We build transfer and clamping stations, and their air cylinders are now bought from several makers. We want our own double-acting tie-rod air cylinder, held by a flange at its rod end and interchangeable with the NFPA MF1 mounting.

1. On 7 bar air it must push with at least 1,100 N and pull with 1,000 N, after friction.
2. Some lines run at 12 bar. Nothing may yield at 18 bar.
3. The load runs on its own slides and must travel 200 mm. The slides end at 206 mm. Throttles on the machine set the speed.
4. Unloaded, it must start and finish its stroke both ways on 2 bar.
5. The frame has four tapped 5/16 in holes on 85.7 x 46.7 mm, round a 28.58 mm locating hole. A pilot of 28.50 to 28.55 mm must enter that hole by at least 5 mm. The frame face is flat.
6. Our clevis has a 7/16-20 UNF thread, takes 19 mm of rod end and seats on a shoulder. With the rod drawn in, that seat is 15.9 mm in front of the frame face. Fitters hold the rod with a 1/2 in spanner.
7. Both ports are 3/8-18 NPT, on one side, fed by hose of 6 mm bore.
8. Room: a 120 x 70 mm pad for the flange, and behind it 70 x 70 mm, reaching 350 mm back from the frame face.
9. Mass: 5 kg at most, for fitting by one person.
10. Indoors, -15 to +60 °C, with dust, chips and oil mist.
11. Our fitters must be able to renew every seal with hand tools.
12. We need 2,000 a year at this stroke. Other strokes will follow in small lots.

The maker is a general fluid-power firm with machining, grinding, welding and press work in house. Foundries, forges, moulders, platers, painters and seal and fastener merchants are within reach.

The designer's answer:

**Bore, rod and what the air does to them**

I start with force. Allowing a tenth for friction, 1,100 N at 7 bar needs 1,100 / (0.9 x 0.7) = 1,750 mm² of piston. A 1 1/2 in bore has 1,140 mm², which is too little. A 2 1/2 in bore would use 56% more air for force that nobody asks for, and would leave only 3.2 mm a side in the 70 mm room. I take 2 in, 50.8 mm, with 2,027 mm².

The clevis thread is 11.1 mm, and the rod needs a shoulder behind it. A 1/2 in rod would leave a step only 0.8 mm wide. A 1 in rod would cut the pull to (2,027 - 507) x 0.7 x 0.9 = 960 N, under the target. So the rod is 5/8 in. I rate the cylinder at 13.8 bar, the 200 psi class, which gives 2.8 kN of push.

The stroke is the usual 8 in, 203.2 mm, plus 0.5 mm between stops. The tolerances on tube, piston and spigots can add up to 0.5 mm, so the travel lies between 203.2 and 204.2 mm.

**A flat face with four tie rods behind it**

The stack is flange, head, tube and cap, squeezed by four tie rods on a 46.7 mm square. The question is how the rods end at the front, since the frame face is flat. Nuts there would have to be sunk. A 6.7 mm nut in a 9.5 mm flange leaves 2.8 mm of steel under it, and a thicker flange makes the cylinder longer and heavier. Instead the flange itself is tapped. Each rod screws in 8 mm and its tip stays 1.5 mm inside the face. The nuts go behind the cap, where there is room.

The rods are 5/16-24, of C45. At 15 N·m each carries about 15 / (0.2 x 0.00794) = 9.4 kN, against a share of 0.7 kN from the air, so the joints stay shut. That is 9,400 / 37.4 = 251 MPa in the thread, and drawn C45 yields above 400 MPa. The 7.14 mm shank clears the tube by 0.9 mm. A 3/8 in shank would overlap it by 0.3 mm.

When the cylinder pushes, the tie rods pull the flange backwards while the frame bolts hold it 19.5 mm further out. Across the pilot bore, its weakest section, that gives 1,400 x 19.5 / 528 = 52 MPa.

**Getting the rod out through the front**

A chromed rod should run in bronze, not in the steel head. A bush pressed into the head would need a press to change it when it wears. I prefer a loose phosphor bronze gland with a collar, which sits in a recess of the head and is trapped by the flange. The recess is 3.3 mm deep and the collar 3.2 mm thick, so the flange clamps steel on steel. The gland also forms the pilot: 28.53 mm across, 6.35 mm proud of the flange. The price is that a new rod seal means taking the cylinder off the frame, since the gland leaves the head only at the front, where the flange traps it.

The rod is C45, ground to 15.82 mm and chromed to 15.86. Its spanner flats lie on a 15.06 mm neck. With the rod drawn in, the neck and its lead-in start 1 mm outside the gland, so they never run under the wiper.

**Piston and its stops**

The piston is 6061-T6 aluminium, 17.7 mm long, with two U-cups facing outwards and a filled PTFE wear band between them. The band stands 0.15 mm proud of the metal all round. At 60 °C the aluminium outgrows the steel tube by about 47.5 x 11.6e-6 x 40 = 0.02 mm, well inside the band's 0.10 mm of play.

A nut behind the piston would be one more piece, and would need a pocket over 20 mm wide in the cap. I screw the piston straight onto the rod with adhesive. At 30 N·m the joint carries 30 / (0.2 x 0.0111) = 13.5 kN. Under the shoulder that is 13,500 / 77 = 175 MPa on aluminium with a guaranteed yield of 240 MPa. Two holes in the back take a face spanner.

The piston stops on the spigots of cap and head. Lying on the cap, it would show the air only the 12.7 mm feed pocket: 127 x 0.2 = 25 N at 2 bar. I estimate 60 N of seal friction, so it would stay put. A recess 30 mm wide and 1 mm deep raises this to 141 N. At the head, the opening round the rod gives about 111 N.

**Bar, tube and small lots**

At 2,000 a year, with other strokes to follow, I want no dies. Head and cap are sawn from 63.5 mm square S355 bar, turned, then drilled and tapped. The flange is flat S355 bar with its bore and holes cut in one set-up. Only tube, rod and tie rods change with stroke.

The tube is drawn S355, 57.15 mm outside, honed to 50.82 mm and chromed to 50.80. The ends have lead-ins wider than the fitted O-rings. Its thinnest pressed wall is 2.39 mm, so the hoop stress is 1.38 x 50.8 / (2 x 2.39) = 15 MPa. Clamping puts 37,600 / 355 = 106 MPa on the end faces.

The tie rods are cut from bar of the thread's pitch diameter, so the threads are rolled without turning. Piston and gland are turned from bar. Outside faces of the steel pieces, except the piston rod, are painted, with the seats masked.

The ports are drilled 19/32 in, the larger of the two usual tap drills, which suits our tapping. It leaves the crests (17.06 - 15.08) / 2 = 0.99 mm high at the mouth, 87% of full height, so fittings go in with sealant.

Nuts, O-rings, U-cups, wiper, wear band and shipping plugs are bought in stock sizes.

**Putting it together**

1. Grease bore, rod bearing, seals and band.
2. Screw the piston on the rod with adhesive, and fit cups and band.
3. Fit the gland's seals and the O-rings on both spigots.
4. Push the tube on the cap, ease the piston in, and slide the head over the rod with the ports in line.
5. Slide the gland over the covered rod thread, then put on the flange.
6. Screw the tie rods into the flange and tighten the nuts crosswise on a flat plate.
7. Test stroke and leakage, paint the nuts and plug the ports.

**Against the brief**

1. Force: 1,280 N push and 1,150 N pull at 7 bar, with a tenth off for friction. Met on that allowance.
2. 18 bar: not shown. The closest is the aluminium under the rod's shoulder, at 175 + 3,650 / 77 = 222 MPa if the thread's friction factor is 0.2. At 0.15 it is 234 + 47 = 281 MPa, over the yield. The piston's tightening torque must come down, or its seat grow, before release.
3. Travel: met, 203.2 to 204.2 mm.
4. Stroke on 2 bar: to be tested, since the 60 N of friction is an estimate.
5. Frame: met. The flange has 9.5 mm holes on the given pattern, and the pilot measures 28.51 to 28.55 mm and enters 6.35 mm.
6. Rod end: met. It has 19.05 mm of 7/16-20 including a 3 mm relief, a shoulder at 15.9 mm and flats 12.7 mm across.
7. Ports: size, side and flow are met. The tightest place, the rim of the cap's pocket with the piston at rest, has 40 mm² against the hose's 28. The seal on the shortened threads is to be tested.
8. Room: met by the cylinder itself. The flange is 104.8 x 63.5 mm, the blocks are 63.5 mm square, and the tie rods end 314.8 mm behind the frame face. The hose fittings will stand outside the 70 mm square, so the buyer must say what space there is beside it.
9. Mass: met, about 4.2 kg, so steel blocks can stay.
10. Surroundings: met by the choice of nitrile, polyurethane and PTFE, which all serve from -20 to +80 °C, with a wiper, chrome and paint.
11. Seals: met with hand tools, once the cylinder is off the frame and the tie-rod nuts are undone.
12. Volume and other strokes: met with bar stock and three pieces that change length.

Two other weak spots remain. There are no cushions, so a heavy, fast load depends on the machine's throttles or on outside stops. I still have to ask for the load's mass and speed and work out the blow on piston and rod thread. And the cap's port mouth leaves only 2.4 mm of steel to the rear face, so taper fittings there mustn't be forced. Either a safe torque is worked out for them, or the cap gets thicker.

design.py (build123d, millimetres) builds the pieces and their assembly, and ends with product, the parts list, where each made piece names the folder of its shop programs. Its other words: bodies: what moves as one, the first standing still; joins: how the copies of a body hold; joints: a tree, each at 0 in the pose drawn; holds_by: the pair that keeps a setting, or hand, or load; flexible: thin and springy; stops: copies that meet at the end of a range; order: each copy with the way it comes from, and how far; show: about six seconds of the product at work; stands: false if it is held, hung or bolted down; mounted: what a wall, door or bench holds; beside: lies by the product; yearly: how many are made in a year; spec: the ratings, loads, sizes and flows of such a product; tolerances: datums, sizes and fits that matter, by piece.

FILE: design.py
"""Double-acting tie-rod air cylinder with a head flange: 2 in bore, 8 in stroke, 200 psi."""

from math import copysign, radians, tan

from build123d import *


INCH = 25.4
BORE = 2 * INCH
STROKE = 8 * INCH
TRAVEL = STROKE + 0.5  # stop to stop, so that tolerances never shorten the stroke
RATED_BAR = 13.8
EDGE = 0.4  # edge break
RIM = 0.15  # edge break on the seal grooves
PLAY = 0.05  # on the diameter of spigots and gland
LEAD_L = 1.1  # length of the lead-in chamfers for the seals
LEAD_D = 1.2  # widens a bore's mouth beyond the fitted O-ring
DRILL_POINT = 140

# Seals, all of stock sizes
CORD = 1.78
TUBE_RING_ID = 47.35  # AS568-032
GLAND_RING_ID = 26.7  # AS568-023
RING_GROOVE_W = 2.4
RING_ROOM = 1.35  # squeezes the cord by 24%
CUP = INCH / 8  # width and height of a U-cup's section
CUP_GROOVE_W = 3.6
LIP = 0.25  # how far a free lip stands into what it presses on
WIPER_GROOVE_W = 2.65
WIPER_HEEL = 2.5
WIPER_H = 4
BAND_T = INCH / 16  # +0/-0.05
BAND_W = 3 / 16 * INCH
BAND_GAP = 1.5
BAND_PLAY = 0.1
BAND_GROOVE_W = 4.9

# Tube
BORE_CHROME = 0.01
HONED_BORE = BORE + 2 * BORE_CHROME
TUBE_OD = 2.25 * INCH
TUBE_L = STROKE + 1.125 * INCH
TUBE_END_D = 56.2
TUBE_END_L = 8
RING_LINE_D = 55.6  # a fine undercut at each step
RING_LINE_W = 0.6

# Head and cap
BLOCK = 2.5 * INCH
CORNER_R = 0.5
HEAD_T = 1.5 * INCH
CAP_T = INCH
SPIGOT_D = BORE - PLAY
SPIGOT_L = 5.2
SPIGOT_GROOVE_D = BORE - 2 * RING_ROOM
SPIGOT_GROOVE_Z = LEAD_L + 0.3  # wholly under the full bore
HEAD_BORE = 19 / 16 * INCH
POCKET_D = 0.5 * INCH  # leads the cap's port to the piston
POCKET_DEPTH = 19  # under the tube's seat
RECESS_D = 30  # lets the air at the piston while it rests on the cap
RECESS_DEPTH = 1

# Ports: 3/8-18 NPT taper pipe thread, to ASME B1.20.1
PORT_D = 17.055  # major diameter at the gauge plane, which is the block's face
PORT_TAPER = 1 / 16  # on the diameter
PORT_PITCH = INCH / 18
PORT_DRILL = 19 / 32 * INCH  # the larger of the two usual tap drills
PORT_MOUTH = 17.5
PORT_THREAD_L = 14.7  # 10.4 of full thread, and the lead of a short-projection taper tap
PORT_DEPTH = 17
PORT_OFFSET = 9 / 16 * INCH  # from the tube's seat
PASSAGE_D = 8

# Tie rods and nuts: 5/16-24 UNF, rolled on pitch-diameter bar; nuts to ASME B18.2.2
TIE_SQUARE = 1.84 * INCH
TIE_D = 7.88  # class 2A crests measure 7.73 to 7.91; the 2B threads in nut and flange are drawn alike
TIE_PITCH = INCH / 24
TIE_SHANK_D = 9 / 32 * INCH  # 7.14: within the class 2A pitch diameter, 7.13 to 7.22
TIE_THREAD_L = 18  # at the nut
TIE_STUD_L = 8  # jams at its run-out with the tip over a pitch inside the flange's face
TIE_PROUD = 10  # behind the cap
TIE_CHAMFER = 0.7
TIE_HOLE = 8.5
NUT_AF = 0.5 * INCH
NUT_H = 17 / 64 * INCH

# Flange: NFPA MF1
FLANGE_L = 4.125 * INCH
FLANGE_T = 0.375 * INCH
FLANGE_BORE = 1.125 * INCH
MOUNT_SPAN = 3.375 * INCH
MOUNT_HOLE = 0.375 * INCH

# Piston
PISTON_D = 50.4
PISTON_L = TUBE_L - TRAVEL - 2 * SPIGOT_L
PISTON_LAND = 1.5
HUB_D = 22
HUB_L = 4
THREAD_MOUTH = 11.3  # countersunk, so that the first crest clears the fillet under the rod's shoulder
SPANNER_HOLE = 5.2  # two in the back, for a face spanner with 5 mm pins
SPANNER_DEPTH = 5
SPANNER_SPAN = 30
CUP_GROOVE_D = BORE - 2 * CUP
CUP_GROOVE_Z = (PISTON_LAND, PISTON_L - PISTON_LAND - CUP_GROOVE_W)
BAND_GROOVE_D = BORE - BAND_PLAY - 2 * BAND_T
BAND_GROOVE_Z = (PISTON_L - BAND_GROOVE_W) / 2

# Piston rod: 5/8 in, with the NFPA small male end, 7/16-20 UNF
ROD_SIZE = 0.625 * INCH
ROD_D = 15.82  # as ground, under 20 microns of chrome
ROD_BORE = 15.9  # in gland and piston
ROD_THREAD_D = 7 / 16 * INCH
ROD_PITCH = INCH / 20
ROD_END_L = 0.75 * INCH
ROD_CHAMFER = 1
ROD_PROUD = 0.625 * INCH  # flange face to the shoulder, drawn in
NECK_D = 15.06
NECK_L = 7.4
FLATS_AF = 0.5 * INCH
FLATS_L = 7
STUB_L = 17.5  # screws into the piston and ends just inside its back
RELIEF_D = 9.4  # short thread relief after DIN 76-B, so that piston and clevis seat on their shoulders
RELIEF_FLAT = 1.5
RELIEF_R = 0.6
RELIEF_W = RELIEF_FLAT + (ROD_THREAD_D - RELIEF_D) / 2 / tan(radians(30))

# Gland, with the NFPA pilot for a 5/8 in rod
GLAND_D = HEAD_BORE - PLAY
GLAND_BODY_L = 9.5
COLLAR_D = 34.5
COLLAR_T = 3.2
COLLAR_SEAT_D = 35
COLLAR_SEAT_DEPTH = 3.3
PILOT_D = 28.53
PILOT_Z = GLAND_BODY_L + COLLAR_T
GLAND_L = PILOT_Z + 0.625 * INCH
GLAND_GROOVE_D = HEAD_BORE - 2 * RING_ROOM
GLAND_GROOVE_Z = 4
SEAL_GROOVE_D = ROD_SIZE + 2 * CUP
SEAL_GROOVE_Z = 2
NOSE_BORE = 19.5
NOSE_L = 1.6
WIPER_GROOVE_Z = GLAND_L - NOSE_L - WIPER_GROOVE_W

# Tapered shipping plugs, which wedge on the first crests of a 3/8 NPT port
PLUG_H = 13
PLUG_ROOT_D = 15.7
PLUG_TAPER = 3.5  # degrees a side, self-locking
PLUG_TIP_D = PLUG_ROOT_D - 2 * PLUG_H * tan(radians(PLUG_TAPER))
PLUG_RIM_D = 20
PLUG_WALL = 0.9
PLUG_R = 0.6
GATE_D = 2  # dimple round the gate
GATE_DEPTH = 0.1
PLUG_PLACES = [(31, -67), (266.8, -63)]

# Places along the cylinder, from the back of the cap
AXIS_Z = BLOCK / 2
HEAD_X = CAP_T + TUBE_L
FLANGE_X = HEAD_X + HEAD_T
GLAND_X = FLANGE_X - PILOT_Z
TIE_L = TIE_PROUD + FLANGE_X + TIE_STUD_L
PISTON_X = CAP_T + SPIGOT_L
ROD_X = PISTON_X + PISTON_L
ROD_L = FLANGE_X + FLANGE_T + ROD_PROUD - ROD_X  # between its shoulders
ROD_TIP = ROD_L + ROD_END_L
FORWARD, BACKWARD = (90, 90, 0), (90, -90, 0)  # a piece's z along the cylinder, its y up
TIE_PLACES = [(p.position.X, p.position.Y) for p in GridLocations(TIE_SQUARE, TIE_SQUARE, 2, 2)]
MOUNT_PLACES = [(p.position.X, p.position.Y) for p in GridLocations(MOUNT_SPAN, TIE_SQUARE, 2, 2)]
SPANNER_PLACES = [(p.position.X, p.position.Y) for p in PolarLocations(SPANNER_SPAN / 2, 2)]
PORT_FACE = Plane((0, BLOCK / 2, -PORT_OFFSET), x_dir=(1, 0, 0), z_dir=(0, 1, 0))


def half_section(*points):
    """A sketch to revolve about z, from (diameter, z) corners."""
    with BuildSketch(Plane.XZ) as section:
        Polygon(*[(d / 2, z) for d, z in points], align=None)
    return section.sketch


def round_bar(d, z, length, mode=Mode.ADD):
    with Locations((0, 0, z + length / 2)):
        Cylinder(d / 2, length, mode=mode)


def groove(floor_d, mouth_d, z, width):
    section = half_section((floor_d, z), (mouth_d, z), (mouth_d, z + width), (floor_d, z + width))
    revolve(section, Axis.Z, mode=Mode.SUBTRACT)


def seal_groove(floor_d, mouth_d, z, width):
    """A groove with both rims broken, so that they don't nick the seal on its way in."""
    under = mouth_d + copysign(2 * RIM, floor_d - mouth_d)
    section = half_section(
        (floor_d, z), (under, z), (mouth_d, z - RIM), (mouth_d, z + width + RIM), (under, z + width), (floor_d, z + width))
    revolve(section, Axis.Z, mode=Mode.SUBTRACT)


def point_length(d):
    return d / 2 / tan(radians(DRILL_POINT / 2))


def sunk(face, *points):
    """A round hole in a face, from the (diameter, z) corners of its wall."""
    section = half_section((0, 0), *points)
    revolve(section.moved(face.location), Axis(face.origin, face.z_dir), mode=Mode.SUBTRACT)


def drilled(face, d, depth):
    """A blind hole that ends in the drill's point."""
    sunk(face, (d, 0), (d, -depth), (0, -depth - point_length(d)))


def rims(piece, d):
    """The circular edges of one diameter, lowest first."""
    circles = piece.edges().filter_by(GeomType.CIRCLE)
    return circles.filter_by(lambda e: abs(2 * e.radius - d) < 0.001).sort_by(Axis.Z)


def end_block(thickness):
    """What head and cap share. The tube seats on z = 0, and the port faces +y."""
    with BuildPart() as block:
        with BuildSketch():
            RectangleRounded(BLOCK, BLOCK, CORNER_R)
            with Locations(TIE_PLACES):
                Circle(TIE_HOLE / 2, mode=Mode.SUBTRACT)
        extrude(amount=-thickness)
        chamfer(block.faces().filter_by(Axis.Z).edges(), EDGE)
        round_bar(SPIGOT_D, 0, SPIGOT_L)
        chamfer(rims(block, SPIGOT_D)[-1], EDGE)
        seal_groove(SPIGOT_GROOVE_D, SPIGOT_D, SPIGOT_GROOVE_Z, RING_GROOVE_W)
        taper = [(PORT_D - PORT_TAPER * depth, -depth) for depth in ((PORT_MOUTH - PORT_D) / 2, PORT_THREAD_L)]
        sunk(PORT_FACE, (PORT_MOUTH, 0), *taper, (0, -PORT_THREAD_L))
    return block.part


def make_cap():
    with BuildPart() as cap:
        add(end_block(CAP_T))
        drilled(Plane.XY.offset(SPIGOT_L), POCKET_D, SPIGOT_L + POCKET_DEPTH)
        round_bar(RECESS_D, SPIGOT_L - RECESS_DEPTH, RECESS_DEPTH, Mode.SUBTRACT)
        drilled(PORT_FACE, PORT_DRILL, PORT_DEPTH)
        drilled(PORT_FACE, PASSAGE_D, BLOCK / 2)
    return cap.part


def make_head():
    with BuildPart() as head:
        add(end_block(HEAD_T))
        seat = COLLAR_SEAT_DEPTH - HEAD_T
        bore = half_section(
            (0, -HEAD_T), (COLLAR_SEAT_D, -HEAD_T), (COLLAR_SEAT_D, seat), (HEAD_BORE + LEAD_D, seat),
            (HEAD_BORE, seat + LEAD_L), (HEAD_BORE, SPIGOT_L), (0, SPIGOT_L))
        revolve(bore, Axis.Z, mode=Mode.SUBTRACT)
        chamfer([rims(head, HEAD_BORE)[-1], rims(head, COLLAR_SEAT_D)[0]], EDGE)
        drilled(PORT_FACE, PORT_DRILL, BLOCK / 2)
    return head.part


def make_flange():
    with BuildPart() as flange:
        with BuildSketch():
            RectangleRounded(FLANGE_L, BLOCK, CORNER_R)
        extrude(amount=FLANGE_T)
        Hole(FLANGE_BORE / 2)
        with Locations(MOUNT_PLACES):
            Hole(MOUNT_HOLE / 2)
        chamfer(flange.faces().filter_by(Axis.Z).edges(), EDGE)
        with Locations(TIE_PLACES):
            Hole(TIE_D / 2)  # tapped for the tie rods
    return flange.part


def make_tube():
    with BuildPart() as tube:
        wall = half_section(
            (HONED_BORE + LEAD_D, 0), (TUBE_OD, 0), (TUBE_OD, TUBE_L), (HONED_BORE + LEAD_D, TUBE_L),
            (HONED_BORE, TUBE_L - LEAD_L), (HONED_BORE, LEAD_L))
        revolve(wall, Axis.Z)
        for z in (0, TUBE_L - TUBE_END_L):
            groove(TUBE_END_D, TUBE_OD, z, TUBE_END_L)
        for z in (TUBE_END_L - RING_LINE_W, TUBE_L - TUBE_END_L):
            groove(RING_LINE_D, TUBE_OD, z, RING_LINE_W)
    return tube.part


def make_tie_rod():
    with BuildPart() as rod:
        round_bar(TIE_SHANK_D, 0, TIE_L)
        round_bar(TIE_D, 0, TIE_THREAD_L)
        round_bar(TIE_D, TIE_L - TIE_STUD_L, TIE_STUD_L)
        ends = rims(rod, TIE_D)
        chamfer([ends[0], ends[-1]], TIE_CHAMFER)
    return rod.part


def make_piston_rod():
    """The shoulder that the piston screws against lies on z = 0."""
    with BuildPart() as rod:
        neck = ROD_L - NECK_L
        outline = half_section(
            (0, -STUB_L), (ROD_THREAD_D, -STUB_L), (ROD_THREAD_D, -RELIEF_W), (RELIEF_D, -RELIEF_FLAT), (RELIEF_D, 0),
            (ROD_D, 0), (ROD_D, neck - LEAD_L), (NECK_D, neck), (NECK_D, ROD_L), (RELIEF_D, ROD_L),
            (RELIEF_D, ROD_L + RELIEF_FLAT), (ROD_THREAD_D, ROD_L + RELIEF_W), (ROD_THREAD_D, ROD_TIP), (0, ROD_TIP))
        revolve(outline, Axis.Z)
        ends = rims(rod, ROD_THREAD_D)
        chamfer([ends[0], ends[-1]], ROD_CHAMFER)
        chamfer([rims(rod, ROD_D)[0], rims(rod, NECK_D)[-1]], EDGE)
        fillet(rims(rod, RELIEF_D)[1:3], RELIEF_R)
        with BuildSketch(Plane.XY.offset(ROD_L)):
            Rectangle(ROD_D, ROD_D)
            Rectangle(ROD_D, FLATS_AF, mode=Mode.SUBTRACT)
        extrude(amount=-FLATS_L, mode=Mode.SUBTRACT)
    return rod.part


def make_piston():
    with BuildPart() as piston:
        round_bar(PISTON_D, 0, PISTON_L)
        round_bar(HUB_D, PISTON_L, HUB_L)
        with Locations((0, 0, PISTON_L + HUB_L)):  # the counterbore centres it on the rod
            CounterBoreHole(ROD_THREAD_D / 2, ROD_BORE / 2, HUB_L)
        chamfer([*rims(piston, PISTON_D), rims(piston, HUB_D)[-1], rims(piston, ROD_BORE)[-1]], EDGE)
        chamfer(rims(piston, ROD_THREAD_D)[-1], (THREAD_MOUTH - ROD_THREAD_D) / 2)
        for z in CUP_GROOVE_Z:
            seal_groove(CUP_GROOVE_D, PISTON_D, z, CUP_GROOVE_W)
        seal_groove(BAND_GROOVE_D, PISTON_D, BAND_GROOVE_Z, BAND_GROOVE_W)
        with Locations(-Plane.XY), Locations(SPANNER_PLACES):
            CounterSinkHole(SPANNER_HOLE / 2, SPANNER_HOLE / 2 + EDGE, SPANNER_DEPTH, 90)
    return piston.part


def make_gland():
    with BuildPart() as gland:
        round_bar(GLAND_D, 0, GLAND_BODY_L)
        round_bar(COLLAR_D, GLAND_BODY_L, COLLAR_T)
        round_bar(PILOT_D, PILOT_Z, GLAND_L - PILOT_Z)
        with Locations((0, 0, GLAND_L)):
            CounterBoreHole(ROD_BORE / 2, NOSE_BORE / 2, NOSE_L)
        chamfer([rims(gland, GLAND_D)[0], *rims(gland, COLLAR_D), rims(gland, PILOT_D)[-1]], EDGE)
        chamfer([rims(gland, ROD_BORE)[0], rims(gland, NOSE_BORE)[-1]], EDGE)
        seal_groove(GLAND_GROOVE_D, GLAND_D, GLAND_GROOVE_Z, RING_GROOVE_W)
        seal_groove(SEAL_GROOVE_D, ROD_BORE, SEAL_GROOVE_Z, CUP_GROOVE_W)
        seal_groove(SEAL_GROOVE_D, ROD_BORE, WIPER_GROOVE_Z, WIPER_GROOVE_W)
    return gland.part


def make_port_plug():
    with BuildPart() as plug:
        revolve(half_section((0, 0), (PLUG_ROOT_D, 0), (PLUG_TIP_D, PLUG_H), (0, PLUG_H)), Axis.Z)
        offset(amount=-PLUG_WALL, openings=plug.faces().sort_by(Axis.Z)[0])
        with BuildSketch():
            Circle(PLUG_RIM_D / 2)
            Circle((PLUG_ROOT_D - PLUG_WALL) / 2, mode=Mode.SUBTRACT)
        extrude(amount=PLUG_WALL)
        fillet(plug.edges().filter_by(GeomType.CIRCLE).sort_by(Axis.Z)[-2:], PLUG_R)
        round_bar(GATE_D, PLUG_H - GATE_DEPTH, GATE_DEPTH, Mode.SUBTRACT)
    return plug.part


def make_nut():
    with BuildPart() as nut:
        round_bar(1.2 * NUT_AF, 0, NUT_H)
        chamfer(nut.edges().filter_by(GeomType.CIRCLE), 0.11 * NUT_AF)
        with BuildSketch():
            RegularPolygon(NUT_AF / 2, 6, major_radius=False, rotation=30)
        extrude(amount=NUT_H, mode=Mode.INTERSECT)
        Hole(TIE_D / 2)
    return nut.part


def make_u_cup(inside_d):
    """The heel lies on z = 0, and the lips open toward the pressure, at +z."""
    corners = [(0.1, 0), (CUP - 0.1, 0), (CUP + LIP, 0.85 * CUP), (CUP, CUP), (0.8 * CUP, CUP), (0.6 * CUP, 0.4 * CUP),
               (0.4 * CUP, 0.4 * CUP), (0.2 * CUP, CUP), (0, CUP), (-LIP, 0.85 * CUP)]
    with BuildPart() as cup:
        revolve(half_section(*[(inside_d + 2 * r, z) for r, z in corners]), Axis.Z)
    return cup.part


def make_wiper():
    with BuildPart() as wiper:
        throat = ROD_SIZE + 1
        section = half_section(
            (throat, 0), (SEAL_GROOVE_D, 0), (SEAL_GROOVE_D, WIPER_HEEL), (NOSE_BORE - 0.5, WIPER_HEEL),
            (throat, WIPER_H), (ROD_SIZE - 2 * LIP, WIPER_H), (throat, WIPER_H / 2))
        revolve(section, Axis.Z)
    return wiper.part


def make_wear_band():
    with BuildPart() as band:
        Cylinder(BAND_GROOVE_D / 2 + BAND_T, BAND_W)
        Hole(BAND_GROOVE_D / 2)
        with Locations((0, BORE / 2, 0)):  # scarf cut
            Box(BAND_GAP, 4 * BAND_T, 2 * BAND_W, rotation=(0, 45, 0), mode=Mode.SUBTRACT)
    return band.part


def make_o_ring(inside_d):
    with BuildPart() as ring:
        Torus((inside_d + CORD) / 2, CORD / 2)
    return ring.part


def thread(male, d, pitch, start, end, at=(0, 0)):
    return {"male": male, "d": d, "pitch": pitch, "from": [*at, start], "to": [*at, end]}


def fit(d, z, size, ra=1.6):
    """The limits and roughness of the round face of diameter d at height z."""
    return {"at": [d / 2, 0, z], "size": size, "ra": ra}


if __name__ == "__main__":
    tie_rod, nut, plug = make_tie_rod(), make_nut(), make_port_plug()
    piston_seal, tube_ring = make_u_cup(CUP_GROOVE_D), make_o_ring(TUBE_RING_ID)
    tube_ring_z = SPIGOT_GROOVE_Z + RING_GROOVE_W / 2
    gland_ring_z = GLAND_GROOVE_Z + RING_GROOVE_W / 2
    assembly = Compound(children=[
        Location((CAP_T, 0, AXIS_Z), FORWARD) * make_cap(),  # Cap-1
        Location((CAP_T, 0, AXIS_Z), FORWARD) * make_tube(),  # Tube-1
        Location((HEAD_X, 0, AXIS_Z), BACKWARD) * make_head(),  # Head-1
        Location((FLANGE_X, 0, AXIS_Z), FORWARD) * make_flange(),  # Flange-1
        *[Location((-TIE_PROUD, y, AXIS_Z + z), FORWARD) * tie_rod for y, z in TIE_PLACES],  # Tie rod
        *[Location((0, y, AXIS_Z + z), BACKWARD) * nut for y, z in TIE_PLACES],  # Nut
        Location((CAP_T + tube_ring_z, 0, AXIS_Z), FORWARD) * tube_ring,  # Tube O-ring-1
        Location((HEAD_X - tube_ring_z, 0, AXIS_Z), FORWARD) * tube_ring,  # Tube O-ring-2
        Location((GLAND_X, 0, AXIS_Z), FORWARD) * make_gland(),  # Gland-1
        Location((GLAND_X + gland_ring_z, 0, AXIS_Z), FORWARD) * make_o_ring(GLAND_RING_ID),  # Gland O-ring-1
        Location((GLAND_X + SEAL_GROOVE_Z + CUP_GROOVE_W, 0, AXIS_Z), BACKWARD) * make_u_cup(ROD_SIZE),  # Rod seal-1
        Location((GLAND_X + WIPER_GROOVE_Z, 0, AXIS_Z), FORWARD) * make_wiper(),  # Wiper-1
        Location((ROD_X, 0, AXIS_Z), FORWARD) * make_piston_rod(),  # Piston rod-1
        Location((PISTON_X, 0, AXIS_Z), FORWARD) * make_piston(),  # Piston-1
        Location((PISTON_X + CUP_GROOVE_Z[0] + CUP_GROOVE_W, 0, AXIS_Z), BACKWARD) * piston_seal,  # Piston seal-1
        Location((PISTON_X + CUP_GROOVE_Z[1], 0, AXIS_Z), FORWARD) * piston_seal,  # Piston seal-2
        Location((PISTON_X + PISTON_L / 2, 0, AXIS_Z), FORWARD) * make_wear_band(),  # Wear band-1
        *[Location((x, y, 0)) * plug for x, y in PLUG_PLACES],  # Port plug
    ])

STEEL = "structural steel S355"
PAINT = "#4d4f4b paint"
FRONT, REAR = [1, 0, 0], [-1, 0, 0]
PORT = {"male": False, "d": PORT_D, "pitch": PORT_PITCH, "taper": PORT_TAPER, "from": [0, BLOCK / 2, -PORT_OFFSET],
        "to": [0, BLOCK / 2 - PORT_THREAD_L, -PORT_OFFSET]}
SPIGOT_FITS = [fit(SPIGOT_D, SPIGOT_L - 2 * EDGE, "h7"), fit(SPIGOT_GROOVE_D, SPIGOT_GROOVE_Z + 1, "h9", 0.8)]

product = {
    "name": "Tie-rod air cylinder with head flange, 2 in bore x 8 in stroke",
    "yearly": 2000,

    "pieces": {
        "Cap": {"folder": "cap", "material": STEEL, "finish": PAINT, "inside": "steel", "threads": [PORT]},
        "Head": {"folder": "head", "material": STEEL, "finish": PAINT, "inside": "steel", "threads": [PORT]},
        "Tube": {"folder": "tube", "material": STEEL, "finish": PAINT, "inside": "chrome"},
        "Flange": {"folder": "flange", "material": STEEL, "finish": PAINT,
                   "threads": [thread(False, TIE_D, TIE_PITCH, 0, FLANGE_T, at) for at in TIE_PLACES]},
        "Tie rod": {"folder": "tie_rod", "material": "steel C45", "finish": PAINT,
                    "threads": [thread(True, TIE_D, TIE_PITCH, 0, TIE_THREAD_L),
                                thread(True, TIE_D, TIE_PITCH, TIE_L - TIE_STUD_L, TIE_L)]},
        # hard chromed where it runs; the finish given is that of its bare end
        "Piston rod": {"folder": "piston_rod", "material": "steel C45", "finish": "steel",
                       "threads": [thread(True, ROD_THREAD_D, ROD_PITCH, -STUB_L, -RELIEF_W),
                                   thread(True, ROD_THREAD_D, ROD_PITCH, ROD_L + RELIEF_W, ROD_TIP)]},
        "Piston": {"folder": "piston", "material": "aluminium 6061-T6", "finish": "aluminium",
                   "threads": [thread(False, ROD_THREAD_D, ROD_PITCH, 0, PISTON_L)]},
        "Gland": {"folder": "gland", "material": "phosphor bronze", "finish": "bronze"},
        "Port plug": {"bought": "tapered shipping plug with rim, for 3/8 NPT ports", "material": "LDPE",
                      "finish": "#4a9fe6 plastic", "grams": 0.7},
        # bought plain, tightened to 15 N m and only then painted
        "Nut": {"bought": "hex nut 5/16-24 UNF, grade 5", "material": "steel", "finish": PAINT, "grams": 5,
                "threads": [thread(False, TIE_D, TIE_PITCH, 0, NUT_H)]},
        "Tube O-ring": {"bought": f"ORING {TUBE_RING_ID}x{CORD}", "material": "rubber NBR"},
        "Gland O-ring": {"bought": f"ORING {GLAND_RING_ID}x{CORD}", "material": "rubber NBR"},
        "Piston seal": {"bought": "pneumatic U-cup 1-3/4 x 2 x 1/8 in, 80 Shore A", "material": "rubber NBR",
                        "finish": "black rubber", "grams": 1.4},
        "Rod seal": {"bought": "pneumatic U-cup 5/8 x 7/8 x 1/8 in, 80 Shore A", "material": "rubber NBR",
                     "finish": "black rubber", "grams": 0.6},
        "Wiper": {"bought": "snap-in rod wiper 5/8 x 7/8 in", "material": "polyurethane rubber",
                  "finish": "black rubber", "grams": 0.6},
        "Wear band": {"bought": "split wear ring 2 x 3/16 x 1/16 in, filled PTFE", "material": "PTFE",
                      "finish": "brown plastic", "grams": 3, "flexible": True},  # a filled grade
    },
    "bodies": {"barrel": ["Cap-1"], "rod": ["Piston rod-1", "Piston-1", "Piston seal-1", "Piston seal-2", "Wear band-1"]},
    # tightened to 30 N m between spanner holes and flats; anaerobic adhesive locks and seals the thread
    "joins": [["Piston-1", "Piston rod-1", "glue"]],
    "joints": [{"name": "stroke", "type": "turn-slide", "on": "barrel", "moves": "rod", "at": [FLANGE_X, 0, AXIS_Z],
                "axis": FRONT, "range": [0, TRAVEL], "holds_by": "load"}],  # air moves and holds it; it turns freely
    "stops": [{"joint": "stroke.slide", "at": 0, "between": ["Piston-1", "Cap-1"]},
              {"joint": "stroke.slide", "at": TRAVEL, "between": ["Piston-1", "Head-1"]}],
    # bore, rod bearing, seals and band are packed with PTFE grease as they go in
    "order": [  # threaded pieces are screwed on, and seals and band stretched or folded in
        {"put": ["Cap-1"]},
        {"put": ["Tube O-ring-1"], "from": FRONT, "travel": 15},
        {"put": ["Tube-1"], "from": FRONT, "travel": 20},
        {"group": "rod", "steps": [
            {"put": ["Piston rod-1"]},
            {"put": ["Piston-1"], "from": REAR, "travel": 30},
            {"put": ["Piston seal-2"], "from": FRONT, "travel": ROD_TIP + 10},
            {"put": ["Wear band-1"], "from": REAR, "travel": 25},
            {"put": ["Piston seal-1"], "from": REAR, "travel": 20}]},
        {"put": ["@rod"], "from": FRONT, "travel": TUBE_L + 10},
        {"group": "head", "steps": [{"put": ["Head-1"]}, {"put": ["Tube O-ring-2"], "from": REAR, "travel": 15}]},
        {"put": ["@head"], "from": FRONT, "travel": 100},
        {"group": "gland", "steps": [
            {"put": ["Gland-1"]},
            {"put": ["Rod seal-1"], "from": REAR, "travel": 15},
            {"put": ["Wiper-1"], "from": FRONT, "travel": 15},
            {"put": ["Gland O-ring-1"], "from": REAR, "travel": 15}]},
        {"put": ["@gland"], "from": FRONT, "travel": 70},
        {"put": ["Flange-1"], "from": FRONT, "travel": 60},
        {"put": [f"Tie rod-{n}" for n in range(1, 5)], "from": REAR, "travel": TIE_L},
        {"put": [f"Nut-{n}" for n in range(1, 5)], "from": REAR, "travel": 20},
        {"put": ["Port plug-1", "Port plug-2"], "from": [0, 0, 1], "travel": 20},
    ],
    "show": [{"move": {"stroke.slide": z}, "seconds": 1.5} for z in (TRAVEL, 0, TRAVEL, 0)],
    "stands": False,  # in use it is bolted to a machine by its flange
    "mounted": ["Flange-1"],
    "beside": ["Port plug-1", "Port plug-2"],
    "tolerances": {  # sizes before plating; whatever is not listed is to ISO 2768-mK
        "Cap": {"features": SPIGOT_FITS},
        "Head": {"datums": [[0, 5 - BLOCK / 2, -HEAD_T], [HEAD_BORE / 2, 0, PILOT_Z - HEAD_T]],
                 "features": [*SPIGOT_FITS, fit(HEAD_BORE, PILOT_Z - HEAD_T, "H8", 0.8),
                              {"at": [COLLAR_D / 2 - 1, 0, COLLAR_SEAT_DEPTH - HEAD_T], "place": 0.04}]},
        "Tube": {"features": [fit(HONED_BORE, TUBE_L / 2, "H8", 0.4), {"at": [TUBE_END_D / 2 - 1, 0, 0], "place": 0.1}]},
        "Flange": {"features": [fit(FLANGE_BORE, FLANGE_T / 2, "H8")]},
        "Piston rod": {"features": [fit(ROD_D, ROD_L / 2, "h7", 0.2),
                                    {"at": [ROD_THREAD_D / 2 + 1, 0, ROD_L], "place": 0.1}]},
        "Piston": {"features": [fit(ROD_BORE, PISTON_L + HUB_L / 2, "H8"), fit(BAND_GROOVE_D, PISTON_L / 2, "h8"),
                                fit(PISTON_D, PISTON_LAND / 2, "h9"),
                                *[fit(CUP_GROOVE_D, z + 1, "h9", 0.8) for z in CUP_GROOVE_Z]]},
        "Gland": {"datums": [[COLLAR_D / 2 - 1, 0, PILOT_Z], [GLAND_D / 2, 0, GLAND_GROOVE_Z / 2]],
                  "features": [fit(ROD_BORE, PILOT_Z, "H8", 0.8), fit(PILOT_D, PILOT_Z + FLANGE_T / 2, "js8"),
                               *[fit(GLAND_D, z, "h7") for z in (1, GLAND_BODY_L - 1)],
                               fit(GLAND_GROOVE_D, GLAND_GROOVE_Z + 1, "h9", 0.8),
                               fit(SEAL_GROOVE_D, SEAL_GROOVE_Z + 1, "H9", 0.8),
                               fit(SEAL_GROOVE_D, WIPER_GROOVE_Z + 1, "H9"),
                               {"at": [COLLAR_D / 2 - 1, 0, GLAND_BODY_L], "place": 0.04}]},
    },
    "spec": {
        "grams": 4000,
        "celsius": [-23, 74],
        "mates": [["Cap-1", "3/8 NPT"], ["Head-1", "3/8 NPT"], ["Piston rod-1", "7/16-20"]],
        "work": [{"drive": "stroke.slide", "by": "fluid", "out": "stroke.slide", "travel": STROKE,
                  "newtons": 2520, "rated": 2795}],  # the push at rated pressure, less a tenth for friction
        "loads": [{"in": "Tube-1", "bar": RATED_BAR}, {"joint": "stroke.slide", "newtons": 2795}],
        # each passage ends in its chamber and also vents it; the valve is not part of the cylinder
        "flows": [{"of": "air", "bar": RATED_BAR, "bore": 6, "in": [CAP_T - PORT_OFFSET, 0, BLOCK - 2],
                   "out": [PISTON_X - 2, 0, AXIS_Z]},
                  {"of": "air", "bar": RATED_BAR, "bore": 6, "in": [HEAD_X + PORT_OFFSET, 0, BLOCK - 2],
                   "out": [ROD_X + 10, 0, AXIS_Z + BORE / 3]}],
    },
}
